**Background**

Cleaning contractors and solar farm operators lose yield to dust on long rows of framed panels. Hand washing is slow, and many sites have no mains supply along the rows. They need a battery-powered solar panel cleaning robot that a crew can carry from row to row. We are a machining and sheet-metal shop. We can't pay for large moulds, and two fitters assemble each unit.

**Goals**

- Clean the glass over the full width of a row, dry or with hose water.
- Travel at 12 to 20 m/min on rows up to 800 m long.
- Run for 4 hours on a charge, top up on the row without mains, and also accept a mains charger.
- Stop by itself within 50 mm of touching the site's end stop, from full speed.
- Be stoppable by hand from either end.
- Let the crew change worn parts on site with hand tools.

**Constraints**

- Volume: 400 a year. Build cost aim: 3,000 euros.
- Rows: one module wide. Modules are 1,640 to 1,650 mm long up the slope and 35 mm thick, with aluminium frames.
- Joints between modules: gaps up to 20 mm, with edges up to 2 mm out of line.
- Tilt: up to 45 degrees.
- Van rack: 2.3 m long, 0.5 m wide, 320 mm high, with everything fitted.
- Mass: at most 40 kg, carried by two people.
- Supply 25.6 V, rated drive power 120 W.
- Water: garden hose with a G1/2 connection, 3 bar. The water may be 50 K colder than the sun-heated machine.
- Outdoor use in dust, sun and spray. Electrics to IP65.

The designer's answer:

**Hanging on at 45 degrees**

The tilt decides the layout. A small crawler that drives freely over the glass has to hold itself by friction, and at 45 degrees that takes a coefficient of 1.0. I count on 0.4 for wet tyres. So the robot is a beam across the whole row that hangs on the module's upper edge. It then needs no steering and cleans in one pass.

I take 340 N as the working weight. Down the slope that is 340 × 0.707 = 240 N, or 120 N on each of the two upper guide wheels. They are 62 mm rollers on pairs of 6001 bearings. Slots in their mounts set the clear span from 1,646 to 1,662 mm, which suits both module lengths.

A joint is the hard case. With a 20 mm gap and a 2 mm step, a roller has to climb about 2.8 mm. At 120 N that costs a third of a joule. At 12 m/min the robot carries ½ × 34 × 0.2² = 0.68 J, so it rolls through.

**One motor for four pairs of wheels**

At 45 degrees the tyres press on the glass with at most 240 N, which gives up to 96 N of grip. My power budget has 20 W for travel, at most 57 N at 0.35 m/s. One driven axle would have only 48 N of grip, so all four pairs of wheels are driven.

A motor at each end would need a second gearbox, brake and driver, and control to stop the beam skewing. The cost aim rules that out. One 60 W gear motor at the left turns both left pairs of wheels through a single 06B chain, and two stainless tubes of 12 mm carry the drive to the right. If all 8 N m of stall torque went through one tube, it would twist about 7 degrees, or 5 mm at the tread. I accept that.

The motor gives 5.5 N m at 83 rpm. On 80 mm wheels that is 137 N, more than the tyres can use, and 20.9 m/min. At stall the chain pulls 8 / 0.0229 = 350 N. The left stubs run in 6002 bearings 32 mm apart. With 170 N at the middle of a pair, the inner one carries 170 × 90.5 / 32 = 480 N, plus at most 700 × 13 / 32 = 280 N from the chain's two runs, against a rating of about 5.6 kN. A power-off brake on the motor holds the robot when it is parked.

The aluminium beam grows more than the steel tubes: 6 × 10⁻⁶ × 1,580 × 50 = 0.5 mm. Each tube is pinned at the left and slides 2 mm each way in its right hub.

**A brush that reaches between the wheels**

Two half-length brushes would need a bearing in the middle, and leave a dirty strip there. I use one roller 130 mm across, pressed 4 mm into the glass. The wheels' outer treads run on the module's end frames, where the brush also has to reach, so its last tufts lean outward between the front and rear wheels. Those axles are 110 mm either side of the brush. The wheel and brush radii add up to 105 mm, which leaves at least 5 mm at every brush height. The tufts sweep from x = −808 to 833.

Bristles wear, so the brush can go 13 mm down and 2 mm up on jack screws. A motor fixed to the frame would lose its chain tension over that travel. Motor and brush bearing therefore share one milled carriage, and a small plate on it takes up chain wear only. The motor gives 1.7 N m at 300 rpm, which is 26 N at the bristle tips and 53 W. I budget 50 W.

**Flat enough for the rack**

Bristles reach 170 mm above the lowest point. A central box beam 67 mm deep from 180 mm up, with the 74 mm battery and a 22 mm charging panel on top, would come to 343 mm. That misses the rack. Two channel rails, 67 mm deep and 36 mm wide, leave the middle open, and battery and controller hang between them in a folded tray. The 40 W panel is the lid.

The rails are extruded 6063 with screw ports for the end plates. Their 2 mm walls alone give each about 194,000 mm⁴, so the pair sags at most 0.8 mm with 340 N spread over 1,721 mm. That is small against the 4 mm of bristle pressure.

The panel weighs 26 N at 155 mm from its hinges, or 4.0 N m. Two friction hinges hold 5 N m, and a sliding stay ends the swing at 110 degrees.

**Water, stops and cables**

Water enters by a G1/2 valve and feeds five nozzles, 4.2 l/min in all at 3 bar. With water 50 K colder than the rail, the pipe's ends move 23 × 10⁻⁶ × 780 × 50 = 0.9 mm. Only the middle nozzle clamps the pipe to the rail. The others sit on bushes that slide 2.2 mm each way.

A lever switch faces each direction of travel and brakes the robot without the processor. Stop buttons sit on the rear rail, 700 mm either side of the middle. One sealed box holds the electronics, and each unit's cable plugs into its wall. Two bridges carry cables clear of the brush, and clips hold the motor cables to the rear rail and tray.

**What 400 a year pays for**

Covers, hoods and tray are laser-cut from 1.5 mm 5052, and folded where they aren't flat. Moulded hoods would look smoother, but their tools don't suit this volume. End plates are laser-cut 6061, with the seats for their bearing carriers bored in one set-up. Bearing carriers, hubs and wheel cores are turned 6061. Stubs are turned 303 stainless, ground where bearings sit. Of our own pieces, only the TPU tyres are injection moulded, round their cores. Motors, chains, bearings, brush sleeve, panel, battery and switches are bought.

**Building it and opening it again**

The left drive module is built first and bolted to the joined rails. Then its chain case is closed, and the left wheels and long shafts go on. The right end comes as a second module, followed by brush, battery, controller, panel and hoods.

Six screws free a hood, which lifts off over the handle arms and uncovers the chain adjustment. One shoulder screw at each end frees the brush. With its pins out, a long shaft slides 18 mm into its left hub and leaves the right one, so the wheels come off with the frame whole.

**Against the brief**

- Glass width: met if the module's frame covers at least 9 mm, as that much stays unswept at the low edge of a 1,650 mm module. Bristles worn by 13 mm reach about 13 × 48 / 40 = 16 mm less at each end, so a wear limit must be set. How clean the glass gets is to be tested.
- Modules of 1,640 and 1,650 mm: met, with the guides reset.
- Joints at 45 degrees: passed on the run by calculation, to be tested. From rest in the worst joint: missed above 30 degrees, as the tyres slip. On steeper rows the upper edge's joints must be bridged, which the buyer has yet to agree to.
- Speed: met, 20.9 m/min at most. The controller sets the lower speeds.
- 800 m rows: met, as nothing ties the dry robot down. Wet work reaches as far as the hose, whose drag must be worked out: at 45 degrees 96 − 57 = 39 N of grip is left for it.
- Four hours: (74 + 5) W × 4 h = 316 of 384 Wh with the relay and parking brake, met on my budget, to be tested.
- Charging: met by mains socket. By panel it isn't shown: charging stops with the pack above 44 °C, and the pack's heat under the sunlit lid must be worked out. A full run's energy takes 316 / (25.6 × 1.1) = 11 hours at the panel's rated current, so daily long runs need mains.
- Supply and power: met, 25.6 V and two 60 W motors.
- End stop: 40 × sin 20° = 14 mm until the switch trips, then an estimated 31 mm of braking in the wet. That makes 45 mm, to be tested. The site's stop must meet the roller about 80 mm above the glass, a point for the buyer to confirm.
- Hand stop from either end: met, with a button 310 mm in from each.
- Rack: met, 2,021 × 431 × 285 mm over handles, valve and aerial.
- Mass: I aimed at 30 kg. My sum with everything fitted is about 34 kg, within the limit, to be weighed.
- Hose: met, G1/2 and 3 bar on a valve for 6. Cold water: met, 0.9 of 2.2 mm.
- Worn parts on site: met for brush and tyres. Not shown for the pressed-in bearings and the endless brush chain: a change by ready-built spare units must be worked out.
- IP65, and outdoor use in dust, sun and spray: to be tested.
- Large moulds: none. The largest piece moulded for us is an 80 mm tyre.
- Assembly by two fitters: to be tested.
- Cost: not costed; the parts list must be priced against 3,000 euros before release. The single travel motor and the folded hoods serve it.

One more point is open: the guide rollers reach 7 mm below the module frame. If the buyer can't keep that strip clear, they must sit 7 mm higher.

design.py (build123d, millimetres) builds the pieces and their assembly, and ends with product, the parts list, where each made piece names the folder of its shop programs. Its other words: bodies: what moves as one, the first standing still; joins: how the copies of a body hold; joints: a tree, each at 0 in the pose drawn; after: joints that move first; holds_by: the pair that keeps a setting, or hand, or load; stops: copies that meet at the end of a range; loops: pins that close a linkage; couples: gears, screws, belts and cables; followers: pushed along until they touch; order: each copy with the way it comes from, and how far; show: about six seconds of the product at work; pushed: stays until it is moved on; yearly: how many are made in a year; spec: the ratings, loads, sizes and flows of such a product; drives: what moves each axis; harnesses: wires and cables with their ends, holds and runs, cut to length. Part 1 of 4:

FILE: design.py
"""Row-spanning solar panel cleaning robot: x along the beam, y along the row, z up from the guide wheels' underside."""
import math
from collections import defaultdict
from contextlib import contextmanager

from build123d import *


RIGHT, REAR, UP = Vector(1, 0, 0), Vector(0, 1, 0), Vector(0, 0, 1)
LEFT, FRONT, DOWN = -RIGHT, -REAR, -UP
SIDES = (-1, 1)
ON = (Align.CENTER, Align.CENTER, Align.MIN)
UNDER = (Align.CENTER, Align.CENTER, Align.MAX)

# Shop standards
SHEET, BEND_R = 1.5, 1.5
LEAD = 0.5  # lead-in chamfer
SLIP = 0.04  # a spigot is this much under its bore
TIGHT = 0.01  # a bearing's shaft (m5) is this much over its size, and its bore (M7) this much under
G18, G12 = 9.73, 20.96  # ISO 228 G1/8 and G1/2
PITCH = {2.5: 0.45, 3: 0.5, 4: 0.7, 5: 0.8, 6: 1, 8: 1.25, G18: 0.907, G12: 1.814}
CORE = {3: 2.5, 4: 3.3, 5: 4.2, 6: 5, G18: 8.8, G12: 19}
CLEAR = {3: 3.4, 4: 4.5, 5: 5.5, 6: 6.6, 8: 8.5}
CLINCH = {4: (5.4, 7.9), 5: (6.4, 8.7)}  # hole and body of a self-clinching nut
WASHERS = {5: (10, 5.3, 1), 6: (12, 6.4, 1.6), 8: (16, 8.4, 1.6)}  # ISO 7089

# Beam
TOP, HALF_WIDTH, BODY_X = 250, 150, 760
RAIL_Y, RAIL_LOW, RAIL_TOP = HALF_WIDTH - SHEET, 180, TOP - 2 * SHEET
RAIL_H, RAIL_MID = RAIL_TOP - RAIL_LOW, (RAIL_TOP + RAIL_LOW) / 2
RAIL_W, RAIL_WALL = 36, 2
LAND_T, LAND_W = 6.5, 9  # the flanges are thicker where they are tapped
PORT_Y, PORT_Z = 134, (RAIL_LOW + LAND_T, RAIL_TOP - LAND_T)  # screw ports of the rails
PORT_D, PORT_SLIT, PORT_TAP = 10, 2.4, 20
DECK_SCREW_Y = 124
COVER_X = 780  # the covers end under the hoods
CROSS_X, CROSS_T, CROSS_EAR, CROSS_LIP = 720, 2, 60, 16
CROSS_HALF, CROSS_LOW, CROSS_NECK, CROSS_HOLE = 108, 182, (203, 234), (90, 47)
CROSS_EAR_Z = (187, 244)  # the ears lie between the rails' webs and screw ports, and carry the hoods' nuts too
CROSS_SCREW_X, CROSS_SCREW_Z = (733, 746), 198
TRAY_X, TRAY_HALF, TRAY_LOW = (-26, 665), 110, 182
TRAY_FLOOR = TRAY_LOW + SHEET
TRAY_SCREW_X, COVER_SCREW_X = (5, 215, 425, 635), (-34, 680)
SEAM = 0.3

# Hoods and handles
HOOD_X, HOOD_LOW = 900, 114
HOOD_ARCH = [(BODY_X, 177), (859, 161), (859, 126), (872, HOOD_LOW)]  # cut away over the wheels
HOOD_SCREW_X, HOOD_SCREW_Z = 772, (193, 236)
HOOD_PLAY, HOOD_FLARE = 1, 4  # its slots for the handle arms are open below, so that it lifts off with the handles in place
HANDLE_Y, HANDLE_SLOPE = 101, 19
HANDLE_SPAN, HANDLE_H, HANDLE_R, HANDLE_FOOT, HANDLE_TAP = 85, 42, 15, 9, 11
HANDLE_BAR = (8, 16, 3)  # thickness, width, edge radius
ARM_W, ARM_H, ARM_LOW = 26, 30, 176
ARM_STEP_X, ARM_TIP_X, ARM_LIP = 981, 1002, 3
ARM_WINDOW = (947, 36, 16)  # middle, length and width of the lightening slot
ARM_SCREW_Z = (183, 199)
BRACKET_X, BRACKET_TOP, BRACKET_L, BRACKET_NOTCH_Z = 908, 248.5, 102, 189
BRACKET_BOLTS = [(x, z) for x in (922, 973) for z in (182, 200)]

# End plates and chain case
PLATE_X = 881  # outer faces at both ends
PLATE_T, CASE_T, CASE_GAP = 8, 5, 20
DRIVE_X, END_X = -PLATE_X + CASE_T + CASE_GAP + PLATE_T, PLATE_X - PLATE_T  # inner faces
PLATE_HALF, PLATE_LOW, PLATE_R = 142, 53, 3
END_HALF, END_STEP_Z = 137, 172  # the step clears the water inlet
CASE_BAR_W, CASE_BAR_LOW, CASE_BAR_MITRE = 16, 100, 50
CASE_SCREW_Z, HEAD_HOLE = (122, 170, RAIL_MID), 10.5  # the bars pass over the heads of the screws that hold the drive plate to the rails
DOWEL_D, DOWEL_L, DOWELS = 6, 32, [(s * PORT_Y, 146) for s in SIDES]  # ISO 2338; reamed in one set-up with each plate's bores
DOWEL_PRESS, DOWEL_SLIP, DOWEL_PASS = 5.99, 6.02, 6.2  # in the drive plate, the case plate and the bars
DOWEL_RUN, DOWEL_SLOT = 1, 6.05  # the case plate takes its second dowel in a slot that points to the first
END_WINDOWS, END_WINDOW = [(s * 85, 143) for s in SIDES], (54, 48, 8)
WEAR_STRIP = (19, 160)  # under the travel chain's lower run
SERVICE_D, SERVICE_COVER, SERVICE_SCREW_Y = 56, (88, 66), 36  # the travel motor is changed through this hole
SIGHT_Z = 195  # a like hole in the end plate shows the brush chain and its slack
WRAP_SCREW_X, WRAP_SCREW_Z = -862, (102, 227)

# Travel wheels
AXLE_Y, AXLE_Z = 110, 82
WHEEL_D, TREAD_W, WHEEL_RIBS = 80, 25, 56
WHEEL_X = (-815, 849)  # outer faces; the outer treads' middles are 1639 apart, and run on the module's two frames
WHEEL_CORE_D, WHEEL_RECESS, WHEEL_WEB, WHEEL_PCD = 56, 4, 4, 34
TYRE_T, TYRE_LIP = 7, 3  # the tyre wraps round the core's rim
ANCHOR_D, ANCHOR_PCD = 3, 61  # it flows through eight holes in the rim, which drive it
WHEEL_W = 2 * TREAD_W + SEAM
SPACER_D, SPACER_BORE, SPACER_L = 29, 22.2, WHEEL_W - 2 * (WHEEL_RECESS + WHEEL_WEB)
TYRE_CROWN, CROWN_W, TYRE_EDGE, RIB_DEPTH = 0.1, 17, 2, 0.8
HUB_BOSS, HUB_BACK, HUB_FLANGE, HUB_PILOT, HUB_NOSE, HUB_L = 28, 11, 44, 22, 20, 58
HUB_SEAT, HUB_PIN_Z, SHAFT_PIN_Z = 24, 13, 52.5  # from the wheel's outer face
SHAFT_END_Z = 42  # with its pins out, a long shaft slides 18 into its left hub and leaves the right one, so the wheels come off
SHAFT_D, SHAFT_WALL, SHAFT_BORE = 12, 1.5, 12.1
PLUNGE, PLUNGE_SLOT = 2, 4.2  # a long shaft slides this far each way in its right hub, as the beam warms and cools
SHAFT_L = WHEEL_X[1] - WHEEL_X[0] - 2 * SHAFT_END_Z
GLASS_Z = AXLE_Z - WHEEL_D / 2

# Bearings 6002 and 6001 (ISO 15, clearance C3) in M7 seats, circlips DIN 471 and 472, keys DIN 6885
STUB_D, BEARING_D, BEARING_W = 15, 32, 9
SPINDLE_D, SMALL_BEARING_D, SMALL_BEARING_W = 12, 28, 8
SEAT_R, SMALL_SEAT_R = (BEARING_D - TIGHT) / 2, (SMALL_BEARING_D - TIGHT) / 2
SHAFT_GROOVE, SHAFT_GROOVE_W, SHAFT_CLIP_T = {15: 14.3, 12: 11.5}, 1.1, 1
BORE_GROOVE, BORE_GROOVE_W, BORE_CLIP_T = {32: 33.7, 28: 29.4}, 1.3, 1.2
KEYS = {15: (5, 12, 3, 2.3), 12: (4, 10, 2.5, 1.8)}  # width, length, depth in shaft and in hub
KEY_TIGHT = 0.02  # a keyway P9
SPIGOT_D, SPIGOT_L, FLANGE_D, FLANGE_T, FLANGE_PCD = 38, 5, 54, 6, 46
SEAL_D, SEAL_W, SEAL_CAP_L, CAP_BOSS, LIP = 26, 7, 17, 32, 2
BLIND_FLANGE_T, BLIND_CAP_L, BLIND_PLAY = 7, 8.5, 0.4  # the play takes up the thickness tolerance of plates and bars
BLIND_SEAT_R = (BEARING_D + 0.02) / 2  # G7: the cap slides over its bearing, which floats
CAP_SEAT = BEARING_W - SPIGOT_L
HOUSING_L = 19
HOUSING_SEAT = (HOUSING_L - LIP - 2 * BEARING_W, HOUSING_L - LIP)
STUB_END = 3  # beyond the last bearing

# Guide wheels: their slots give a clear span of 1646 to 1662, for modules 1640 to 1650 long and 35 thick. The left ones are the upper ones.
# A module of 1650 lies from x = -808 to 842; for one of 1640 all four are set 5 inward, and it lies from -803 to 837.
# They idle, and take a joint (gap 20, 2 out of line) on the run: at 45 degrees of tilt the climb costs 0.33 J of the 0.68 J at 12 m/min, the lowest speed.
# From rest in a joint, tyres with a friction of 0.4 pull away up to 30 degrees; on steeper rows the site bridges the joints of the upper edge.
GUIDE_D, GUIDE_H, GUIDE_CORE_D, GUIDE_RIBS = 62, 28, 42, 44
GUIDE_X, GUIDE_Y = (-839, 885), 146
GUIDE_SEAT = (9, 9 + 2 * SMALL_BEARING_W)
SPINDLE_COLLAR, GUIDE_LIP_D = 16, 22
MOUNT_W, MOUNT_T, MOUNT_HALF, MOUNT_ADJUST = 26, 10, 157, 8
MOUNT_TOP = PLATE_LOW - SHEET
MOUNT_HEEL = 5  # both mounts are cut from one T section
LUG_T, LUG_Y, LUG_TOP = 8, (54, 81), 90
LUG_SCREWS = [(s * sum(LUG_Y) / 2, z) for s in SIDES for z in (62, 80)]  # a snag of 560 N on a guide wheel pulls 1.4 kN on an M6

# Brush
BRUSH_D, BRUSH_PRESS, SLEEVE_D = 130, 4, 50
BRUSH_Z = GLASS_Z + BRUSH_D / 2 - BRUSH_PRESS
TUFT_L, TUFT_STEP, TUFT_LEAD, TUFT_BANDS, TUFT_ROWS = 1550, 6.25, 200, 4, (0, 20)
TUFT_STAGGER = TUFT_STEP / 2  # every other band stands this far along, and sweeps the lanes that its neighbours leave
BARE_SECTORS = [(-15, 47), (75, 30)]  # start and width in degrees: at each end, room for the screw, the pin and the fork
SPLAY, SPLAY_L = 48, 100  # the last tufts lean outward, up to the wheels
TUFT_X = 12.5  # the tufts sweep from the module's high edge at -808 to its low frame at 833
SLEEVE_X = -767  # the sleeve is pinned at the right only, and this end is free to grow
TUBE_D, TUBE_WALL, TUBE_X, TUBE_PIN_X = 40, 1.5, 790, 780
PLUG_DEPTH, PLUG_COLLAR, PLUG_PLAY, FORK_D, FORK_FLAT = 25, 4, 0.3, 32, 14.5
TONGUE_T, TONGUE_L, TONGUE_X, TONGUE_HOLE, FORK_SLOT = 9.8, 22, 809, 8.2, 10
TONGUE_FLOAT = 1  # the brush slides this far each way on its idle stub
SHOULDER_D, SHOULDER_L, SHOULDER_THREAD = 8, 20, 11  # ISO 7379, M6
BRUSH_DOWN, BRUSH_UP = 13, 2
SLIDE_HALF, SLIDE_T, SLIDE_Z, CARRIAGE_TOP = 52, 6, (68, 164), 243
SLOT_Y, CLAMP_Z, SLIDER_Z = 43, 88, 140  # each end slides on two shoulder screws, and is clamped by two nuts outside, below the hood
CLAMPS, SLIDERS = ([(s * SLOT_Y, z) for s in SIDES] for z in (CLAMP_Z, SLIDER_Z))
BOLT_L, BOLT_THREAD, BOLT_NECK = 50, 18, 6  # DIN 603, M6
CLAMP_SPACER, CLAMP_SPACER_HOLE = 12, 12.5  # it carries the left nuts' force through the chain case
HEIGHT_SLOTS = [([(y, z + (BRUSH_DOWN - BRUSH_UP) / 2) for y, z in places], BRUSH_DOWN + BRUSH_UP + run_out, width)  # middles, run and width
                for places, run_out, width in ((CLAMPS, 5, CLEAR[6]), (SLIDERS, 0, TONGUE_HOLE))]
JACKS, JACK_L = {"left": (DRIVE_X + 3.5, 14), "right": (END_X - 4, 14)}, 30  # each end rests on a screw in the guide mount: 1 mm a turn
CARRIAGE_T = PLATE_T + CASE_GAP
SHOULDER_SPARE = 2  # for a washer and 0.4 of play
SHOULDERS = (SLIDE_T + SHOULDER_SPARE, SHOULDER_L, CARRIAGE_T + SHOULDER_SPARE)
CARRIAGE_X, POCKET_W, POCKET_Z = END_X - CARRIAGE_T, 70, (107, 203)
DRAIN_W = 10

# Chain drives: ISO 606 06B-1
CHAIN_PITCH, ROLLER_D, TEETH = 9.525, 6.35, 15
PITCH_R = CHAIN_PITCH / 2 / math.sin(math.pi / TEETH)
TOOTH_W, TIP_D, SPROCKET_HUB, SPROCKET_L, GRUB_Z = 5.3, 49.7, 30, 13, 7.5
TRAVEL_LINKS, BRUSH_LINKS = 76, 36
CHAIN_OFF = 19.5  # from a motor's face to the middle of its chain
MOTOR_Z, BRUSH_MOTOR_Z = 212.5, BRUSH_Z + (BRUSH_LINKS - TEETH) / 2 * CHAIN_PITCH
MOTOR_PLATE_T, MOTOR_PLATE_H, MOTOR_STEP_Z, SHAFT_SLOT = 5, 64, 168, 20
MOTOR_ADJUST, MOTOR_SLOT_RISE = 6, 2  # the brush motor slides from 1 slack to 5 up, which takes up 2.9 % of wear
MOTOR_PLATE_SCREWS = [(s * SLOT_Y, z) for s in SIDES for z in (-18, 22)]  # from the motor's axis
IDLER_Y, IDLER_SLOT_Z, IDLER_ADJUST, STUD_BASE = 60, 140, 30, 20  # the idler takes up 20 of chain, 2.7 % of wear
TENON_W, TENON_H, TENON_FROM, TENON_RUN = 6.4, 4, 4, 9  # the stud's tenon slides in the slot above its screw, and keeps it from turning
IDLER_SLOT, IDLER_RUN = (IDLER_Y, IDLER_SLOT_Z + TENON_RUN / 2), IDLER_ADJUST + TENON_RUN
SLOT_COVER, SLOT_COVER_RISE = (14, 80), 6
COLLAR_D, COLLAR_L = 12, 10  # under the head of the idler's screw; the tension screw pushes it down
TENSION_BLOCK, TENSION_Z, TENSION_SCREWS = (14, 38), 168, (-13, 13)
TENSION_OFF, TENSION_L, COVER_PLAY = 8, 55, 0.5  # the tension screw stands this far from the plate, and is turned from above
GEARBOX_D, MOTOR_D, MOTOR_L, TRAVEL_GEARS_L, BRUSH_GEARS_L = 56, 57, 55, 48, 38
MOTOR_BOSS, MOTOR_PCD, MOTOR_SHAFT, MOTOR_SHAFT_L, MOTOR_LEAD_Y, MOTOR_LEAD_L = 32, 44, 12, 24, 12, 6
BRAKE_D, BRAKE_L = 44, 18
SINK_D = 11.2  # ISO 10642 M5

# Charging panel, its hinges and its latch
PANEL_X, PANEL_L, PANEL_H, PANEL_RIM, PANEL_FLANGE = 354, 810, 22, 8, 12
CELL_FIELD, CELL_COLUMNS, CELL_GAP = (768, 264), 36, 2
CELL_STRIPS = (1, 2, 2, 2, 1)  # a cell's parts between its four bus bars, in eighths
GASKET_T, GASKET_W, GASKET_SQUEEZE = 3, 10, 1
PANEL_LOW = RAIL_TOP + SHEET + GASKET_T - GASKET_SQUEEZE
HINGE_X, HINGE_SIZE, HINGE_T, HINGE_BARREL, HINGE_HOLE = (PANEL_X - 250, PANEL_X + 250), 50, 6, 13, 15
HINGE_AT, LID_OPEN = Vector(HINGE_X[0], RAIL_Y + HINGE_BARREL / 2, RAIL_TOP), 110
# A sliding stay from the tray's left wall to the panel's frame ends the lid's swing; it carries 35 N there, and 150 N in a wind of 15 m/s.
STAY_FOOT, STAY_HEAD = Vector(0, 80, 233), Vector(0, -95, 259)  # its pivots
STAY_W, STAY_T, STAY_PLAY, STAY_PIN, STAY_RIVET_HEAD = 14, 2, 0.1, 5, (9, 1.5)
STAY_RIVETS, STAY_SPARE, STAY_HEX, STAY_FOOT_L, STAY_TAP, STAY_STUD = (20, 40), 2, 12, 8, 7, 9
STAY_WAY, STAY_L = (STAY_HEAD - STAY_FOOT).normalized(), (STAY_HEAD - STAY_FOOT).length
STAY_OPEN = HINGE_AT + (STAY_HEAD - HINGE_AT).rotate(Axis.X, -LID_OPEN) - STAY_FOOT
STAY_STROKE = STAY_OPEN.length - STAY_L
STAY_X = TRAY_X[0] + SHEET + STAY_FOOT_L  # where its two bars lie on each other
STAY_POST_X = PANEL_X - PANEL_L / 2 + PANEL_FLANGE
LATCH_Z, LATCH_PIVOT, BAIL_PIVOT, LATCH_REACH = 245, 5, (-4, 3.9), 13.2  # 1.1 past centre with 85 N on the bail: the lever opens at 4 N
LATCH_SCREWS, KEEPER_SCREWS = (-13, -19.5), [(6, s * 4.25) for s in SIDES]

# Water kit
NOZZLE_X, NOZZLE_BALL, NOZZLE_TIP = (-780, -405, 0, 405, 780), 27, 9
NOZZLE_AIM = 30  # the tips swivel, and are set forward so that their fans pass in front of the tyres
PIPE_X, PIPE_W, PIPE_BORE_Z, NOZZLE_THREAD = 795, 14, 11.5, 9
PIPE_Y = -RAIL_Y + RAIL_W - PIPE_W / 2
# The middle nozzle clamps the pipe to the rail. The others are tightened on bushes that slide in slots: water 50 K colder than the rail moves the ends 0.9.
BUSH_D, BUSH_BORE, BUSH_L, BUSH_SLOT, PIPE_FLOAT = 8, 6.2, 2.3, 8.4, 2
NOZZLE_SLOTS = [(x, PIPE_Y + RAIL_Y) for x in NOZZLE_X if x]
INLET_X, INLET_Y, INLET_Z = 847, -146, 150
INLET_W, INLET_L, INLET_SCREWS = 30, 34, [(24, -9), (24, 9)]
ELBOW_RISE = 30
VALVE_Z, VALVE_BOSS, VALVE_HANDLE = 62, 22, (48, 22, 4)
VALVE_BORE, VALVE_PLUG = 9, 16

# Electrics
SWITCH_X, SWITCH_Y, SWITCH_Z, SWITCH_SIZE = 634, 154, 157, (46, 36, 37)
SWITCH_PIVOT, SWITCH_ARM, SWITCH_GLAND, LEVER_DROP = 41, 40, 42, 27
SWITCH_SCREWS, SWITCH_SCREW_Y, SWITCH_SHELF, SWITCH_SHEET = (-15, 15), 142.5, 22, 2
SWITCH_COVER_T, SWITCH_HEAD = 4, (30, 32)
SWITCH_FLUTE_X, SWITCH_FLUTE_D, SWITCH_FLUTE_H = 17, 4, 9
COVER_PLUG_AT = (-70, 70)
COVER_PLUG_STUD = 9
AERIAL_D, AERIAL_H = 48, 29
CONTROLS = {  # in the rear rail: piece, place, thread and depth behind its face; each one's plug passes its hole and nut, and a stop button is in reach from either end
    "main": ("Main switch", -120, 12, 28), "charge": ("Charge socket", -160, 16, 16), "rain": ("Rain sensor", -205, 16, 14), "radio": ("Radio aerial", -255, 12, 14),
    "aerial": ("Aerial", -65, 12, 14), "left stop": ("Stop button", -700, 16, 30), "right stop": ("Stop button", 700, 16, 30)}
BOX_X, BOX_SIZE, BOX_WALL, BOX_LID_H = 190, (260, 180, 48), 3, 10
BOX_EARS = [(s * 100, t * 98) for s in SIDES for t in SIDES]
BOX_POSTS = [(s * 123, t * 83) for s in SIDES for t in SIDES]
BOARD_SIZE, BOARD_RISE = (150, 160, 1.6), 14
BOARD_HOLES = [(x, t * 75) for x in (-70, 0, 70) for t in SIDES] + [(-59, -9), (58, -43), (6, -20)]
WIFI_SOCKET = (25, -69.5, 2)  # on the processor's module
CABLE_Z = 204
BULKHEADS = {  # sealed sockets, fitted from inside the box: thread, pitch, length, flange, nut, bore, its depth, and the tray's hole that the plug passes
    "M17": (17, 1, 14, 22, 21, 14, 10, 22), "M12": (16, 1.5, 10, 20, 19, 12, 9, 22), "M8": (10, 0.75, 8, 13, 12, 8, 7, 13), "SMA": (6.35, 0.706, 11, 9, 8, 4.6, 2, 13)}
BULKHEAD_BACK, BULKHEAD_NUT_T = 6, 2.5
M8_CONTACTS = {  # diameter and places by the number of poles, after IEC 61076-2-104
    3: (1, [(-1.7, 0), (0, 1.7), (1.7, 0)]), 4: (1, [(-1.7, -0.5), (-1.1, 1.45), (1.1, 1.45), (1.7, -0.5)]),
    5: (1, [(-1.1, -1.3), (-1.7, 0.4), (0, 1.7), (1.7, 0.4), (1.1, -1.3)]), 6: (0.6, [(-1, -1.4), (-1.6, 0.5), (0, 1.7), (1.6, 0.5), (1, -1.4), (0, 0)])}
CONTACT_NUMBERS = {("M8", 3): (1, 3, 4)}  # all other sockets count theirs from 1 without a gap
CABLES = {  # end of the box, y, cable diameter, socket and its poles; at each end only the two aerials' sockets are alike
    "travel": (-1, 50, 7, "M17", 12), "main": (-1, 22, 7, "M12", 4), "charge": (-1, 0, 5, "M8", 3), "rain": (-1, -18, 5, "M8", 5), "radio": (-1, -35, 3, "SMA", 1),
    "left stop": (-1, -52, 5, "M8", 4), "aerial": (-1, -69, 3, "SMA", 1),
    "front": (1, -60, 5, "M8", 5), "battery": (1, -24, 7, "M12", 4), "brush": (1, 12, 7, "M17", 12), "panel": (1, 34, 5, "M8", 3), "right stop": (1, 52, 5, "M8", 4),
    "rear": (1, 70, 5, "M8", 6)}
SOCKETS = {cable: f"J{k}" for k, cable in enumerate([*CABLES, "wifi"], 1)}
GROMMETS = {13: 8, 22: 14}  # hole and bore
LEFT_GROMMETS = {y: BULKHEADS[socket][-1] for end, y, _, socket, _ in CABLES.values() if end < 0}
BRUSH_GROMMET_Y, STOP_GROMMET_Y = 52, 85
RIGHT_GROMMETS = dict.fromkeys((BRUSH_GROMMET_Y, STOP_GROMMET_Y), max(GROMMETS))
FLOOR_GROMMETS = [(405, s * 88) for s in SIDES]
RAIL_CLIP_X, RAIL_CLIP_Y, TRAY_CLIPS = range(-135, -600, -115), 122, [(480, 82), (590, 82)]
RAIL_CLAMP_X, TRAY_CLAMP_X = (-350, -470, -590), (480, 590)  # for the stop buttons' cables
BRIDGE_X, BRIDGE_W, BRIDGE_TOP, BRIDGE_HALF, BRIDGE_SCREW_Y = (-85, -230), 16, 202, 102, 142.5  # their legs stand clear of the travel cable
BRIDGE_CABLES, TIE_SLOT = ("main", "charge", "rain", "radio", "left stop"), (6.5, 3)
CLIP_D, CLIP_T, CLIP_REACH = 7, 1.2, 11.5
BATTERY_AT, BATTERY_SIZE, BATTERY_LEAD = (555, -25), (150, 160, 74), (-30, 20)
PAD_T, PAD_SQUEEZE, STRAP_W, STRAP_FOOT, STRAP_SCREW_X = 3, 1, 40, 20, 89
STRAP_TAB = (30, 20)
SOCKET_NOSE = (2.5, 10)  # the thread for the charger's plug
JUNCTION_AT, JUNCTION_SIZE = (305, 80), (60, 44, 15)


def at(origin, axis=UP, x=None):
    """A place with its z along axis."""
    return Location(Plane(origin, x_dir=x or (REAR if abs(axis.X) > 0.9 else RIGHT), z_dir=axis))


def ring(pcd, start=45):
    """Four points on a bolt circle."""
    return [(pcd / 2 * math.cos(math.radians(a)), pcd / 2 * math.sin(math.radians(a))) for a in range(start, 360, 90)]


def outline(points, plane=Plane.XZ, radius=0):
    """A closed sketch through points; on the XZ plane it is half the section of a round piece."""
    with BuildSketch(plane) as sketch:
        with BuildLine():
            Polyline(*points, close=True)
        make_face()
        if radius:
            fillet(sketch.vertices(), radius)
    return sketch.sketch


def folded(points, plane, thickness=SHEET, radius=BEND_R):
    """The section of a sheet whose middle runs through points, with a bend at each corner."""
    corners = [Vector(p) for p in points]
    across = [(b - a).normalized().rotate(Axis.Z, 90) * thickness / 2 for a, b in zip(corners, corners[1:])]
    shifts = [across[0], *(a + b for a, b in zip(across, across[1:])), across[-1]]
    with BuildSketch(plane) as sketch:
        with BuildLine():
            Polyline(*[c - s for c, s in zip(corners, shifts)], *[c + s for c, s in zip(corners, shifts)][::-1], close=True)
        make_face()
        for corner, a, b in zip(corners[1:], across, across[1:]):
            inward = (a + b) * math.copysign(1, a.cross(b).Z)
            fillet(sketch.vertices().sort_by_distance(corner + inward)[0], radius)
            fillet(sketch.vertices().sort_by_distance(corner - inward)[0], radius + thickness)
    return sketch.sketch


def block(xs, ys, zs, mode=Mode.ADD):
    """A box between two values on each axis."""
    with Locations((sum(xs) / 2, sum(ys) / 2, sum(zs) / 2)):
        Box(abs(xs[1] - xs[0]), abs(ys[1] - ys[0]), abs(zs[1] - zs[0]), mode=mode)


def drill(d, depth, points, axis=UP):
    """Holes from a face that looks along axis."""
    with Locations(*[at(p, axis) for p in points]):
        Cylinder(d / 2, depth, align=UNDER, mode=Mode.SUBTRACT)


def tap(d, depth, points, axis=UP):
    """Blind tapped holes, drilled three pitches deeper than their thread."""
    drill(d, depth, points, axis)
    drill(CORE[d], depth + 3 * PITCH[d], points, axis)


def seat(d, depth, points, axis=UP):
    """Bores with a lead-in."""
    with Locations(*[at(p, axis) for p in points]):
        Cylinder(d / 2, depth, align=UNDER, mode=Mode.SUBTRACT)
        Cone(d / 2, d / 2 + LEAD, LEAD, align=UNDER, mode=Mode.SUBTRACT)


def chain_path(wheels, phase=0):
    """Pins, length in pitches and a tooth gap's angle on each wheel, for a chain round (y, z, 1 inside or -1 outside the loop); phase: pitches to the first pin."""
    runs = []
    for (y0, z0, s0), (y1, z1, s1) in zip(wheels, wheels[1:] + wheels[:1]):
        far = math.hypot(y1 - y0, z1 - z0)
        skew = math.asin((s0 - s1) * PITCH_R / far)
        runs.append((math.atan2(z1 - z0, y1 - y0) + skew, far * math.cos(skew) / CHAIN_PITCH))
    rim = lambda wheel, heading: Vector(wheel[:2]) + Vector(math.sin(heading), -math.cos(heading)) * wheel[2] * PITCH_R
    pins, gaps, length = [], [0] * len(wheels), -phase
    for k, (heading, run) in enumerate(runs):
        following = (k + 1) % len(wheels)
        wheel = wheels[following]
        while len(pins) < length + run:
            pins.append(rim(wheels[k], heading) + Vector(math.cos(heading), math.sin(heading)) * (len(pins) - length) * CHAIN_PITCH)
        length += run
        wrap = wheel[2] * (runs[following][0] - heading) % math.tau * TEETH / math.tau
        while len(pins) < length + wrap - 0.01:
            pins.append(rim(wheel, heading + wheel[2] * (len(pins) - length) * math.tau / TEETH))
            gaps[following] = math.degrees(math.atan2(pins[-1].Y - wheel[1], pins[-1].X - wheel[0]))
        length += wrap
    return pins, length + phase, gaps


def travel_wheels(idler_z):
    return [(-AXLE_Y, AXLE_Z, 1), (AXLE_Y, AXLE_Z, 1), (IDLER_Y, idler_z, -1), (0, MOTOR_Z, 1)]


def idler_height():
    """Where the idler draws the travel chain tight."""
    low, high = AXLE_Z + 2 * PITCH_R, MOTOR_Z
    while high - low > 1e-4:
        middle = (low + high) / 2
        low, high = (middle, high) if chain_path(travel_wheels(middle))[1] > TRAVEL_LINKS else (low, middle)
    return high


IDLER_Z = idler_height()
BRUSH_WHEELS, BRUSH_PHASE = [(0, BRUSH_Z, 1), (0, BRUSH_MOTOR_Z, 1)], (0.5 - TEETH / 4) % 1
AXLES = [(s * AXLE_Y, AXLE_Z) for s in SIDES]


# ---------------------------------------------------------------- beam

def rail_section(side):
    """A channel with two open screw ports, and a land for threads beside each; its outer lower corner is the origin."""
    with BuildSketch(Plane.YZ.offset(DRIVE_X)) as section:
        with Locations((-side * RAIL_W / 2, RAIL_H / 2)):
            Rectangle(RAIL_W, RAIL_H)
        with Locations((-side * (RAIL_W / 2 + RAIL_WALL), RAIL_H / 2)):
            Rectangle(RAIL_W, RAIL_H - 2 * RAIL_WALL, mode=Mode.SUBTRACT)
        for near, far, z in ((PORT_Y, RAIL_Y, LAND_T / 2), (DECK_SCREW_Y - LAND_W / 2, PORT_Y, RAIL_H - LAND_T / 2)):
            with Locations((side * ((near + far) / 2 - RAIL_Y), z)):
                Rectangle(far - near, LAND_T)
        for z, turn in zip(PORT_Z, (0, 180)):
            with Locations(Location((side * (PORT_Y - RAIL_Y), z - RAIL_LOW), turn)):
                Circle(PORT_D / 2)
                Rectangle(PORT_D, PORT_D / 2, align=(Align.CENTER, Align.MAX))
                Circle(CORE[6] / 2, mode=Mode.SUBTRACT)
                Rectangle(PORT_SLIT, PORT_D, align=(Align.CENTER, Align.MIN), mode=Mode.SUBTRACT)
        fillet([v for v in section.vertices() if min(v.Y, RAIL_H - v.Y) < RAIL_WALL + 0.1 or abs(abs(v.X) + PORT_Y - RAIL_Y) > PORT_D], LEAD)
    return section.sketch


def rail(side):
    """What both rails have: tapped ports, and the holes for hoods, covers, tray, cross members, switch and cable bridges."""
    with BuildPart() as part:
        extrude(rail_section(side), END_X - DRIVE_X, dir=RIGHT)
        for x, way in ((DRIVE_X, LEFT), (END_X, RIGHT)):
            drill(6, PORT_TAP, [(x, side * (PORT_Y - RAIL_Y), z - RAIL_LOW) for z in PORT_Z], way)
        drill(4, LAND_T, [(x, side * (DECK_SCREW_Y - RAIL_Y), RAIL_H) for x in (-HOOD_SCREW_X, HOOD_SCREW_X, *COVER_SCREW_X, *TRAY_SCREW_X)])
        drill(CLEAR[4], RAIL_WALL, [(s * HOOD_SCREW_X, 0, z - RAIL_LOW) for s in SIDES for z in HOOD_SCREW_Z], REAR * side)
        drill(CLEAR[5], RAIL_WALL, [(s * x, 0, CROSS_SCREW_Z - RAIL_LOW) for s in SIDES for x in CROSS_SCREW_X], REAR * side)
        drill(4, LAND_T, [(SWITCH_X + x, side * (SWITCH_SCREW_Y - RAIL_Y), 0) for x in SWITCH_SCREWS], DOWN)
        drill(4, LAND_T, [(x, side * (BRIDGE_SCREW_Y - RAIL_Y), 0) for x in BRIDGE_X], DOWN)
    return part.part


def make_front_rail():
    with BuildPart() as part:
        add(rail(-1))
        drill(CLEAR[6], RAIL_WALL, [(0, PIPE_Y + RAIL_Y)], DOWN)
        with BuildSketch():
            with Locations(*NOZZLE_SLOTS):
                SlotCenterToCenter(2 * PIPE_FLOAT, BUSH_SLOT)
        extrude(amount=RAIL_WALL, mode=Mode.SUBTRACT)
        drill(CLEAR[3], RAIL_WALL, [(PANEL_X, 0, LATCH_Z + z - RAIL_LOW) for z in LATCH_SCREWS], FRONT)
    return part.part


def make_rear_rail():
    with BuildPart() as part:
        add(rail(1))
        drill(CLINCH[5][0], RAIL_WALL, [(x + s * HINGE_HOLE, 0, RAIL_H - HINGE_HOLE) for x in HINGE_X for s in SIDES], REAR)
        for _, x, thread, _ in CONTROLS.values():
            drill(thread + 0.2, RAIL_WALL, [(x, 0, RAIL_H / 2)], REAR)
        drill(CLEAR[4], RAIL_WALL, [(x, RAIL_CLIP_Y - RAIL_Y, 0) for x in RAIL_CLIP_X], DOWN)
    return part.part


def cover(inner, outer, screws):
    """A flat sheet; its outer end is narrower, and goes under a hood."""
    step, tongue = outer - math.copysign(COVER_X - BODY_X + SEAM, outer - inner), RAIL_Y - 2 * BEND_R
    edge = [(inner, RAIL_Y), (step, RAIL_Y), (step, tongue), (outer, tongue)]
    with BuildPart() as part:
        extrude(outline(edge + [(x, -y) for x, y in edge[::-1]], Plane.XY, 1), SHEET, dir=UP)
        drill(CLEAR[4], SHEET, [(x, s * DECK_SCREW_Y, SHEET) for x in screws for s in SIDES])
    return part.part


def make_top_cover():
    with BuildPart() as part:
        add(cover(TRAY_X[0] - SEAM, -COVER_X, (-HOOD_SCREW_X, COVER_SCREW_X[0])))
        drill(CLEAR[8], SHEET, [(*COVER_PLUG_AT, SHEET)])
    return part.part


def make_end_cover():
    return cover(TRAY_X[1] + SEAM - COVER_X, 0, (HOOD_SCREW_X - COVER_X, COVER_SCREW_X[1] - COVER_X))


TRAY_NUTS = [*[(BOX_X + x, y) for x, y in BOX_EARS], *[(BATTERY_AT[0] + s * STRAP_SCREW_X, BATTERY_AT[1]) for s in SIDES], *TRAY_CLIPS]
TRAY_GROMMETS = [*[(hole, Vector(x, y, CABLE_Z), way) for x, wall, way in zip(TRAY_X, (LEFT_GROMMETS, RIGHT_GROMMETS), (LEFT, RIGHT)) for y, hole in wall.items()],
                 *[(BULKHEADS["M8"][-1], Vector(*p, TRAY_LOW), DOWN) for p in FLOOR_GROMMETS]]


def make_tray():
    """A folded box that hangs between the rails by its two flanges."""
    mid, wall, high = SHEET / 2, TRAY_HALF - SHEET / 2, RAIL_TOP - TRAY_LOW
    relief = BEND_R + SHEET + 1
    with BuildPart() as part:
        hat = [(-RAIL_Y, high + mid), (-wall, high + mid), (-wall, mid), (wall, mid), (wall, high + mid), (RAIL_Y, high + mid)]
        extrude(folded(hat, Plane.YZ.offset(TRAY_X[0])), TRAY_X[1] - TRAY_X[0], dir=RIGHT)
        for x, s in zip(TRAY_X, SIDES):
            block((x, x - s * relief), (-TRAY_HALF, TRAY_HALF), (0, relief), Mode.SUBTRACT)
            extrude(folded([(x - s * relief, mid), (x - s * mid, mid), (x - s * mid, high)], Plane.XZ), TRAY_HALF - relief, both=True)
            block((x, x - s * SHEET), (SHEET + SEAM - TRAY_HALF, TRAY_HALF - SHEET - SEAM), (relief, high))
        for hole, point, way in TRAY_GROMMETS:
            drill(hole, SHEET, [point + DOWN * TRAY_LOW], way)
        drill(CLEAR[5], SHEET, [STAY_FOOT + Vector(TRAY_X[0], 0, -TRAY_LOW)], LEFT)
        drill(CLINCH[4][0], SHEET, TRAY_NUTS, DOWN)
        drill(CLEAR[4], SHEET, [(x, s * DECK_SCREW_Y, high) for x in TRAY_SCREW_X for s in SIDES], DOWN)
        drill(3, SHEET, [(x - s * 12, 0) for x, s in zip(TRAY_X, SIDES)], DOWN)  # drains
    return part.part


def make_cross_member():
    """The web's inner face is x = 0, the rails' underside z = 0; the ears point to the end of the beam."""
    mid, half = CROSS_T / 2, RAIL_Y - RAIL_WALL
    low, neck = CROSS_LOW - RAIL_LOW, [z - RAIL_LOW for z in CROSS_NECK]
    with BuildPart() as part:
        plan = [(CROSS_EAR, mid - half), (mid, mid - half), (mid, half - mid), (CROSS_EAR, half - mid)]
        extrude(folded(plan, Plane.XY.offset(neck[0]), CROSS_T, CROSS_T), neck[1] - neck[0], dir=UP)
        extrude(folded([(mid, low), (mid, RAIL_H - mid), (CROSS_LIP, RAIL_H - mid)], Plane.XZ, CROSS_T, CROSS_T), CROSS_HALF, both=True)
        for s in SIDES:
            block((3 * CROSS_T, CROSS_EAR), (s * half, s * (half - CROSS_T)), [z - RAIL_LOW for z in CROSS_EAR_Z])
            drill(CLINCH[5][0], CROSS_T, [(x - CROSS_X, s * half, CROSS_SCREW_Z - RAIL_LOW) for x in CROSS_SCREW_X], REAR * s)
            drill(CLINCH[4][0], CROSS_T, [(HOOD_SCREW_X - CROSS_X, s * half, z - RAIL_LOW) for z in HOOD_SCREW_Z], REAR * s)
        with BuildSketch(Plane.YZ):  # a motor's cable passes here, and its brake when it is drawn out
            with Locations((0, MOTOR_Z - RAIL_LOW)):
                SlotOverall(*CROSS_HOLE)
        extrude(amount=CROSS_T, mode=Mode.SUBTRACT)
    return part.part


def make_cable_bridge():
    """Ties the rails together, and carries the cables clear of the brush; z = 0 is the rails' underside."""
    mid, top, foot = CROSS_T / 2, BRIDGE_TOP - RAIL_LOW - CROSS_T / 2, RAIL_Y - 1
    with BuildPart() as part:
        hat = [(-foot, -mid), (-BRIDGE_HALF, -mid), (-BRIDGE_HALF, top), (BRIDGE_HALF, top), (BRIDGE_HALF, -mid), (foot, -mid)]
        extrude(folded(hat, Plane.YZ, CROSS_T, CROSS_T), BRIDGE_W / 2, both=True)
        drill(CLEAR[4], CROSS_T, [(0, s * BRIDGE_SCREW_Y) for s in SIDES])
        with BuildSketch():
            with Locations(*[(0, y + s * (d + TIE_SLOT[1]) / 2) for _, y, d, _, _ in map(CABLES.get, BRIDGE_CABLES) for s in SIDES]):
                RectangleRounded(*TIE_SLOT, 1)
        extrude(amount=top + mid, mode=Mode.SUBTRACT)
    return part.part


# ---------------------------------------------------------------- hoods and handles

def make_hood():
    """The origin is the middle of the top's inner edge."""
    mid, long, deep = SHEET / 2, HOOD_X - BODY_X, HOOD_LOW - TOP
    relief, half = BEND_R + SHEET + 0.5, ARM_W / 2 + HOOD_PLAY
    slot = [(half, ARM_LOW + ARM_H + HOOD_PLAY - TOP), (half, deep + HOOD_FLARE), (half + 2 * HOOD_FLARE, deep - HOOD_FLARE)]
    with BuildPart() as part:
        extrude(folded([(mid - HALF_WIDTH, deep), (mid - HALF_WIDTH, -mid), (HALF_WIDTH - mid, -mid), (HALF_WIDTH - mid, deep)], Plane.YZ), long, dir=RIGHT)
        extrude(outline([*[(x - BODY_X, z - TOP) for x, z in HOOD_ARCH], (0, deep)]), HALF_WIDTH, both=True, mode=Mode.SUBTRACT)
        block((long - relief, long), (-HALF_WIDTH, HALF_WIDTH), (-relief, 0), Mode.SUBTRACT)
        extrude(folded([(long - relief, -mid), (long - mid, -mid), (long - mid, deep)], Plane.XZ), HALF_WIDTH - relief, both=True)
        block((long - SHEET, long), (SEAM - RAIL_Y, RAIL_Y - SEAM), (deep, -relief))
        for s in SIDES:
            extrude(outline([(s * HANDLE_Y + t * y, z) for t in SIDES for y, z in slot[::t]], Plane.YZ.offset(long), HOOD_PLAY), SHEET, dir=LEFT, mode=Mode.SUBTRACT)
            drill(CLEAR[4], SHEET, [(HOOD_SCREW_X - BODY_X, s * DECK_SCREW_Y, 0)])
            drill(CLEAR[4], SHEET, [(HOOD_SCREW_X - BODY_X, s * HALF_WIDTH, z - TOP) for z in HOOD_SCREW_Z], REAR * s)
    return part.part


def make_handle_arm():
    """Carries a handle bracket through the hood; the origin is the middle of its root's lower edge."""
    step, tip = ARM_STEP_X - PLATE_X, ARM_TIP_X - PLATE_X
    with BuildPart() as part:
        extrude(outline([(0, 0), (tip, 0), (tip, ARM_LIP), (step, ARM_LIP), (step, ARM_H), (0, ARM_H)]), ARM_W / 2, both=True)
        with BuildSketch():
            with Locations((ARM_WINDOW[0] - PLATE_X, 0)):
                SlotOverall(*ARM_WINDOW[1:])
        extrude(amount=ARM_H, mode=Mode.SUBTRACT)
        drill(CLEAR[4], ARM_W, [(x - PLATE_X, ARM_W / 2, z - ARM_LOW) for x, z in BRACKET_BOLTS], REAR)
        tap(6, 17, [(0, 0, z - ARM_LOW) for z in ARM_SCREW_Z], LEFT)
    return part.part


def on_slope(x, z):
    """A point of the right end, seen from the root of a bracket's sloping top."""
    point = Vector(x - BRACKET_X, z - BRACKET_TOP).rotate(Axis.Z, HANDLE_SLOPE)
    return point.X, point.Y


def make_handle_bracket():
    """A channel with tapered cheeks; its top lies in z = 0."""
    mid, half, bend = SHEET / 2, (ARM_W + SHEET) / 2, -BEND_R - SHEET - 1
    deep = ARM_LOW - BRACKET_TOP
    cheek = [(BRACKET_X, ARM_LOW), (ARM_STEP_X, ARM_LOW), (ARM_STEP_X, BRACKET_NOTCH_Z), (ARM_TIP_X, BRACKET_NOTCH_Z)]
    with BuildPart() as part:
        extrude(folded([(-half, deep), (-half, -mid), (half, -mid), (half, deep)], Plane.YZ), BRACKET_L + 10, dir=RIGHT)
        extrude(outline([(SHEET, 0), (SHEET, bend), *[on_slope(*p) for p in cheek], (BRACKET_L, bend), (BRACKET_L, 0)]), ARM_W, both=True, mode=Mode.INTERSECT)
        drill(CLEAR[4], 2 * ARM_W, [(x, ARM_W, z) for x, z in (on_slope(*p) for p in BRACKET_BOLTS)], REAR)
        drill(CLEAR[4], SHEET, [(HANDLE_FOOT, 0), (HANDLE_FOOT + HANDLE_SPAN, 0)])
    return part.part


def make_handle():
    with BuildPart() as part:
        with BuildLine(Plane.XZ) as path:
            FilletPolyline((0, 0), (0, HANDLE_H), (HANDLE_SPAN, HANDLE_H), (HANDLE_SPAN, 0), radius=HANDLE_R)
        with BuildSketch():
            RectangleRounded(*HANDLE_BAR)
        sweep(path=path.line)
        tap(4, HANDLE_TAP, [(0, 0), (HANDLE_SPAN, 0)], DOWN)
    return part.part


def make_bracket_pad():
    """A rubber buffer that closes the gap between hood and bracket."""
    with BuildPart() as part:
        with BuildSketch():
            RectangleRounded(ARM_W + 2 * SHEET, RAIL_TOP - ARM_LOW - ARM_H, 2, align=(Align.CENTER, Align.MAX))
        extrude(amount=BRACKET_X - HOOD_X)
    return part.part


# ---------------------------------------------------------------- end plates: x is the product's y, y its height

def round_axles(z):
    return [(y + u, h + v, z) for y, h in AXLES for u, v in ring(FLANGE_PCD)]


def case_blank():
    return outline([(-PLATE_HALF, PLATE_LOW), (PLATE_HALF, PLATE_LOW), (PLATE_HALF, RAIL_TOP), (-PLATE_HALF, RAIL_TOP)], Plane.XY, PLATE_R)


def make_drive_plate():
    with BuildPart() as part:
        extrude(case_blank(), PLATE_T, dir=UP)
        seat(SPIGOT_D, PLATE_T, [(*p, PLATE_T) for p in AXLES])
        seat(MOTOR_BOSS, PLATE_T, [(0, MOTOR_Z, PLATE_T)])
        drill(4, PLATE_T, round_axles(PLATE_T) + [(IDLER_Y + y, TENSION_Z + PLATE_T / 2, PLATE_T) for y in TENSION_SCREWS])
        with Locations(*[at((u, MOTOR_Z + v, 0), DOWN) for u, v in ring(MOTOR_PCD)]):
            CounterSinkHole(CLEAR[5] / 2, SINK_D / 2, counter_sink_angle=90)
        drill(CLEAR[6], PLATE_T, [(s * PORT_Y, z, PLATE_T) for s in SIDES for z in PORT_Z])
        drill(6, PLATE_T, [*[(s * PORT_Y, z) for s in SIDES for z in CASE_SCREW_Z], *SLIDERS, *LUG_SCREWS], DOWN)
        drill(CLEAR[6], PLATE_T, CLAMPS, DOWN)
        drill(DOWEL_PRESS, PLATE_T, DOWELS, DOWN)
        with BuildSketch():
            with Locations(IDLER_SLOT):
                SlotCenterToCenter(IDLER_RUN, CLEAR[6], rotation=90)
        extrude(amount=PLATE_T, mode=Mode.SUBTRACT)
    return part.part

def make_case_plate():
    with BuildPart() as part:
        extrude(case_blank(), CASE_T, dir=UP)
        seat(SPIGOT_D, CASE_T, [(*p, CASE_T) for p in AXLES])
        seat(SERVICE_D, CASE_T, [(0, MOTOR_Z, CASE_T)])
        drill(4, CASE_T, round_axles(CASE_T) + [(s * SERVICE_SCREW_Y, MOTOR_Z, CASE_T) for s in SIDES])
        drill(CLEAR[6], CASE_T, [(s * PORT_Y, z, CASE_T) for s in SIDES for z in CASE_SCREW_Z])
        drill(DOWEL_SLIP, CASE_T, [DOWELS[0]], DOWN)
        with BuildSketch():
            with Locations(DOWELS[1]):
                SlotCenterToCenter(DOWEL_RUN, DOWEL_SLOT)
        extrude(amount=CASE_T, mode=Mode.SUBTRACT)
        drill(CLAMP_SPACER_HOLE, CASE_T, CLAMPS, DOWN)
        drill(CLEAR[6], CASE_T, [(s * HANDLE_Y, z, CASE_T) for s in SIDES for z in ARM_SCREW_Z])
    return part.part


def make_service_cover():
    with BuildPart() as part:
        with BuildSketch():
            RectangleRounded(*SERVICE_COVER, 15)
        extrude(amount=SHEET)
        drill(CLEAR[4], SHEET, [(s * SERVICE_SCREW_Y, 0) for s in SIDES], DOWN)
    return part.part


def make_slot_cover():
    """Moves with the idler's screw, and keeps its slot shut."""
    with BuildPart() as part:
        with BuildSketch():
            with Locations((0, SLOT_COVER_RISE)):
                RectangleRounded(*SLOT_COVER, 3)
        extrude(amount=SHEET)
        drill(CLEAR[6], SHEET, [(0, 0)], DOWN)
    return part.part


def make_tension_block():
    """The nut of the idler's tension screw; it stands on the drive plate at x = 0, astride the slot cover."""
    deep, half, notch = TENSION_BLOCK[0], TENSION_BLOCK[1] / 2, SLOT_COVER[0] / 2 + COVER_PLAY
    edge = [(SHEET + COVER_PLAY, notch), (0, notch), (0, half), (deep, half)]
    with BuildPart() as part:
        extrude(outline(edge + [(x, -y) for x, y in edge[::-1]], Plane.XY, LEAD), PLATE_T, dir=UP)
        drill(6, PLATE_T, [(TENSION_OFF, 0)], DOWN)
        drill(CLEAR[4], deep, [(deep, y, PLATE_T / 2) for y in TENSION_SCREWS], RIGHT)
    return part.part


def make_end_plate():
    edge = [(END_HALF, MOUNT_TOP), (END_HALF, END_STEP_Z - 5), (PLATE_HALF, END_STEP_Z), (PLATE_HALF, RAIL_TOP)]
    with BuildPart() as part:
        extrude(outline(edge + [(-y, z) for y, z in edge[::-1]], Plane.XY, PLATE_R), PLATE_T, dir=UP)
        seat(SPIGOT_D, PLATE_T, [(*p, PLATE_T) for p in AXLES])
        seat(SERVICE_D, PLATE_T, [(0, SIGHT_Z, PLATE_T)])
        drill(4, PLATE_T, round_axles(PLATE_T) + [(s * SERVICE_SCREW_Y, SIGHT_Z, PLATE_T) for s in SIDES])
        drill(6, PLATE_T, SLIDERS + LUG_SCREWS, DOWN)
        drill(CLEAR[6], PLATE_T, CLAMPS, DOWN)
        drill(CLEAR[6], PLATE_T, [(s * PORT_Y, z, PLATE_T) for s in SIDES for z in PORT_Z])
        drill(CLEAR[6], PLATE_T, [(s * HANDLE_Y, z, PLATE_T) for s in SIDES for z in ARM_SCREW_Z])
        drill(CLEAR[5], PLATE_T, [(INLET_Y + y, INLET_Z + z, PLATE_T) for y, z in INLET_SCREWS])
        with BuildSketch():
            with Locations(*END_WINDOWS):
                RectangleRounded(*END_WINDOW)
        extrude(amount=PLATE_T, mode=Mode.SUBTRACT)
    return part.part


def case_bar(side):
    """Spaces the two plates of the chain case; its mitred foot clears the sprocket."""
    half, rise = side * CASE_BAR_W / 2, CASE_BAR_W / 2 * math.tan(math.radians(CASE_BAR_MITRE))
    high, middle = RAIL_TOP - CASE_BAR_LOW, DRIVE_X - PLATE_T - CASE_GAP / 2
    with BuildPart() as part:
        extrude(outline([(half, -rise), (half, high), (-half, high), (-half, rise)], Plane.YZ), CASE_GAP / 2, both=True)
        for d, heights in ((CLEAR[6], CASE_SCREW_Z), (HEAD_HOLE, PORT_Z), (DOWEL_PASS, [DOWELS[0][1]])):
            drill(d, CASE_GAP, [(CASE_GAP / 2, 0, z - CASE_BAR_LOW) for z in heights], RIGHT)
        drill(4, CASE_BAR_W, [(WRAP_SCREW_X - middle, half, z - CASE_BAR_LOW) for z in WRAP_SCREW_Z], REAR * side)
    return part.part


def make_front_case_bar():
    return case_bar(-1)


def make_rear_case_bar():
    return case_bar(1)


def make_chain_cover():
    """Wraps the front, bottom and back of the chain case; the origin is on its outer lower edge."""
    mid, half, high = SHEET / 2, PLATE_HALF + SHEET / 2, RAIL_TOP - MOUNT_TOP
    wide = DRIVE_X + PLATE_X
    with BuildPart() as part:
        extrude(folded([(-half, high), (-half, mid), (half, mid), (half, high)], Plane.YZ), wide, dir=RIGHT)
        for s in SIDES:
            drill(CLEAR[4], SHEET, [(WRAP_SCREW_X + PLATE_X, s * (half + mid), z - MOUNT_TOP) for z in WRAP_SCREW_Z], REAR * s)
    return part.part


def make_wear_strip():
    with BuildPart() as part:
        with BuildSketch():
            RectangleRounded(*WEAR_STRIP, 2)
        extrude(amount=SHEET)
    return part.part


# ---------------------------------------------------------------- bearing carriers: z = 0 is the face on the plate

def carrier_outside(flange, body, length):
    """From the spigot's end to the far end."""
    spigot, rim = (SPIGOT_D - SLIP) / 2, FLANGE_D / 2
    return [(spigot - LEAD, -SPIGOT_L), (spigot, LEAD - SPIGOT_L), (spigot, 0), (rim - LEAD, 0), (rim, LEAD), (rim, flange - LEAD), (rim - LEAD, flange),
            (body / 2, flange), (body / 2, length - LEAD), (body / 2 - LEAD, length)]


def carrier(flange, body, length, inside):
    bore = inside[-1][0]
    mouth = [(bore, LEAD - SPIGOT_L), (bore + LEAD, -SPIGOT_L)]
    with BuildPart() as part:
        revolve(outline(carrier_outside(flange, body, length) + inside + mouth), Axis.Z)
        drill(CLEAR[4], flange, ring(FLANGE_PCD), DOWN)
    return part.part


def make_seal_cap():
    way, seal = STUB_D / 2 + 2, SEAL_D / 2
    return carrier(FLANGE_T, CAP_BOSS, SEAL_CAP_L, [(way, SEAL_CAP_L), (way, SEAL_CAP_L - LIP), (seal, SEAL_CAP_L - LIP), (seal, CAP_SEAT + LEAD), (seal + LEAD, CAP_SEAT), (SEAT_R, CAP_SEAT)])


def make_blind_cap():
    shoulder = CAP_SEAT + BLIND_PLAY
    return carrier(BLIND_FLANGE_T, CAP_BOSS, BLIND_CAP_L, [(0, BLIND_CAP_L), (0, CAP_SEAT + LIP), (SEAL_D / 2, CAP_SEAT + LIP), (SEAL_D / 2, shoulder), (BLIND_SEAT_R, shoulder)])


def make_bearing_housing():
    with BuildPart() as part:
        add(carrier(FLANGE_T, SPIGOT_D, HOUSING_L, [(SEAL_D / 2, HOUSING_L), (SEAL_D / 2, HOUSING_SEAT[1]), (SEAT_R, HOUSING_SEAT[1])]))
        drill(BORE_GROOVE[BEARING_D], BORE_GROOVE_W, [(0, 0, HOUSING_SEAT[0])])
    return part.part


# ---------------------------------------------------------------- stubs: z = 0 is the end that takes the wheel or the brush

DRIVE_STUB_X, WHEEL_STUB_X, BRUSH_STUB_X = WHEEL_X[0] + HUB_SEAT, WHEEL_X[1] - HUB_SEAT, TONGUE_X - TONGUE_L / 2
KEY_OFF = CHAIN_OFF + (TOOTH_W - SPROCKET_L) / 2  # from a motor's face to the middle of the keys
DRIVE_STUB_L = DRIVE_STUB_X + PLATE_X + CAP_SEAT + LEAD
DRIVE_GROOVES = (DRIVE_STUB_X - DRIVE_X + SPIGOT_L, DRIVE_STUB_X + PLATE_X - SPIGOT_L - SHAFT_GROOVE_W)
WHEEL_STUB_SEAT = PLATE_X + HOUSING_SEAT[0] - WHEEL_STUB_X  # where each pair of bearings begins
IDLE_STUB_SEAT = -DRIVE_X - SLIDE_T - HOUSING_SEAT[1] - BRUSH_STUB_X
BRUSH_STUB_SEAT = CARRIAGE_X - HOUSING_SEAT[1] - BRUSH_STUB_X


def bearing_pair(first):
    return {"first": first, "grooves": (first - SHAFT_GROOVE_W, first + 2 * BEARING_W), "length": first + 2 * BEARING_W + STUB_END}


DRIVE_STUB = {"first": DRIVE_GROOVES[0] - BEARING_W, "grooves": DRIVE_GROOVES, "length": DRIVE_STUB_L, "key": DRIVE_STUB_X - DRIVE_X + KEY_OFF}
WHEEL_STUB = bearing_pair(WHEEL_STUB_SEAT)
IDLE_STUB = bearing_pair(IDLE_STUB_SEAT) | {"tongue": True, "slot": 2 * TONGUE_FLOAT}
BRUSH_STUB = bearing_pair(BRUSH_STUB_SEAT) | {"tongue": True, "length": CARRIAGE_X - BRUSH_STUB_X + MOTOR_SHAFT_L, "key": CARRIAGE_X - BRUSH_STUB_X + KEY_OFF}


def groove(d, z):
    """The section of a circlip's groove in a shaft."""
    return outline([(SHAFT_GROOVE[d] / 2, z), (d, z), (d, z + SHAFT_GROOVE_W), (SHAFT_GROOVE[d] / 2, z + SHAFT_GROOVE_W)])


def keyway(d, z, tight=KEY_TIGHT, plane=Plane.YZ):
    """The floor of a keyway that faces as the plane does."""
    wide, long, deep, _ = KEYS[d]
    with BuildSketch(plane.offset(d / 2 - deep)) as floor:
        with Locations((0, z)):
            SlotOverall(long, wide - tight, rotation=90)
    return floor.sketch


def stub(length, first, grooves, key=None, tongue=False, slot=0):
    """A slip fit up to first, and a ground seat from there on."""
    slip, r = (STUB_D - SLIP) / 2, (STUB_D + TIGHT) / 2
    with BuildPart() as part:
        revolve(outline([(0, 0), (slip - LEAD, 0), (slip, LEAD), (slip, first - LEAD), (r, first), (r, length - LEAD), (r - LEAD, length), (0, length)]), Axis.Z)
        for z in grooves:
            revolve(groove(STUB_D, z), Axis.Z, mode=Mode.SUBTRACT)
        if key:
            extrude(keyway(STUB_D, key, plane=Plane.XZ if tongue else Plane.YZ), r, mode=Mode.SUBTRACT)
        if tongue:
            for s in SIDES:
                block((s * TONGUE_T / 2, s * STUB_D), (-r, r), (0, TONGUE_L), Mode.SUBTRACT)
        if slot:
            with BuildSketch(Plane.YZ):
                with Locations((0, TONGUE_L / 2)):
                    SlotCenterToCenter(slot, TONGUE_HOLE, rotation=90)
            extrude(amount=r, both=True, mode=Mode.SUBTRACT)
        elif tongue:
            drill(TONGUE_HOLE, STUB_D, [(r, 0, TONGUE_L / 2)], RIGHT)
        else:
            drill(5, STUB_D + 2, [(0, r + 1, HUB_SEAT - HUB_PIN_Z)], REAR)
    return part.part


def make_drive_stub():
    return stub(**DRIVE_STUB)


def make_wheel_stub():
    return stub(**WHEEL_STUB)


def make_brush_idle_stub():
    return stub(**IDLE_STUB)


def make_brush_drive_stub():
    return stub(**BRUSH_STUB)


STUD_SHOULDER = CHAIN_OFF - PLATE_T - SMALL_BEARING_W / 2
STUD_L = STUD_SHOULDER + SMALL_BEARING_W + STUB_END


def make_idler_stud():
    r, base, collar = (SPINDLE_D + TIGHT) / 2, STUD_BASE / 2, SPINDLE_COLLAR / 2
    with BuildPart() as part:
        revolve(outline([(3, -TENON_H), (base - LEAD, -TENON_H), (base, LEAD - TENON_H), (base, STUD_SHOULDER - LIP), (collar, STUD_SHOULDER - LIP), (collar, STUD_SHOULDER),
                         (r, STUD_SHOULDER), (r, STUD_L - LEAD), (r - LEAD, STUD_L), (3, STUD_L)]), Axis.Z)
        revolve(groove(SPINDLE_D, STUD_SHOULDER + SMALL_BEARING_W), Axis.Z, mode=Mode.SUBTRACT)
        block((-STUD_BASE, TENON_FROM), (-STUD_BASE, STUD_BASE), (-TENON_H, 0), Mode.SUBTRACT)
        for s in SIDES:
            block((0, STUD_BASE), (s * TENON_W / 2, s * STUD_BASE), (-TENON_H, 0), Mode.SUBTRACT)
    return part.part


# ---------------------------------------------------------------- wheels

PLUNGE_FLOOR = SHAFT_PIN_Z - PLUNGE_SLOT / 2 - PLUNGE
ANCHORS = [(*p, TYRE_LIP) for p in ring(ANCHOR_PCD, 0) + ring(ANCHOR_PCD)]
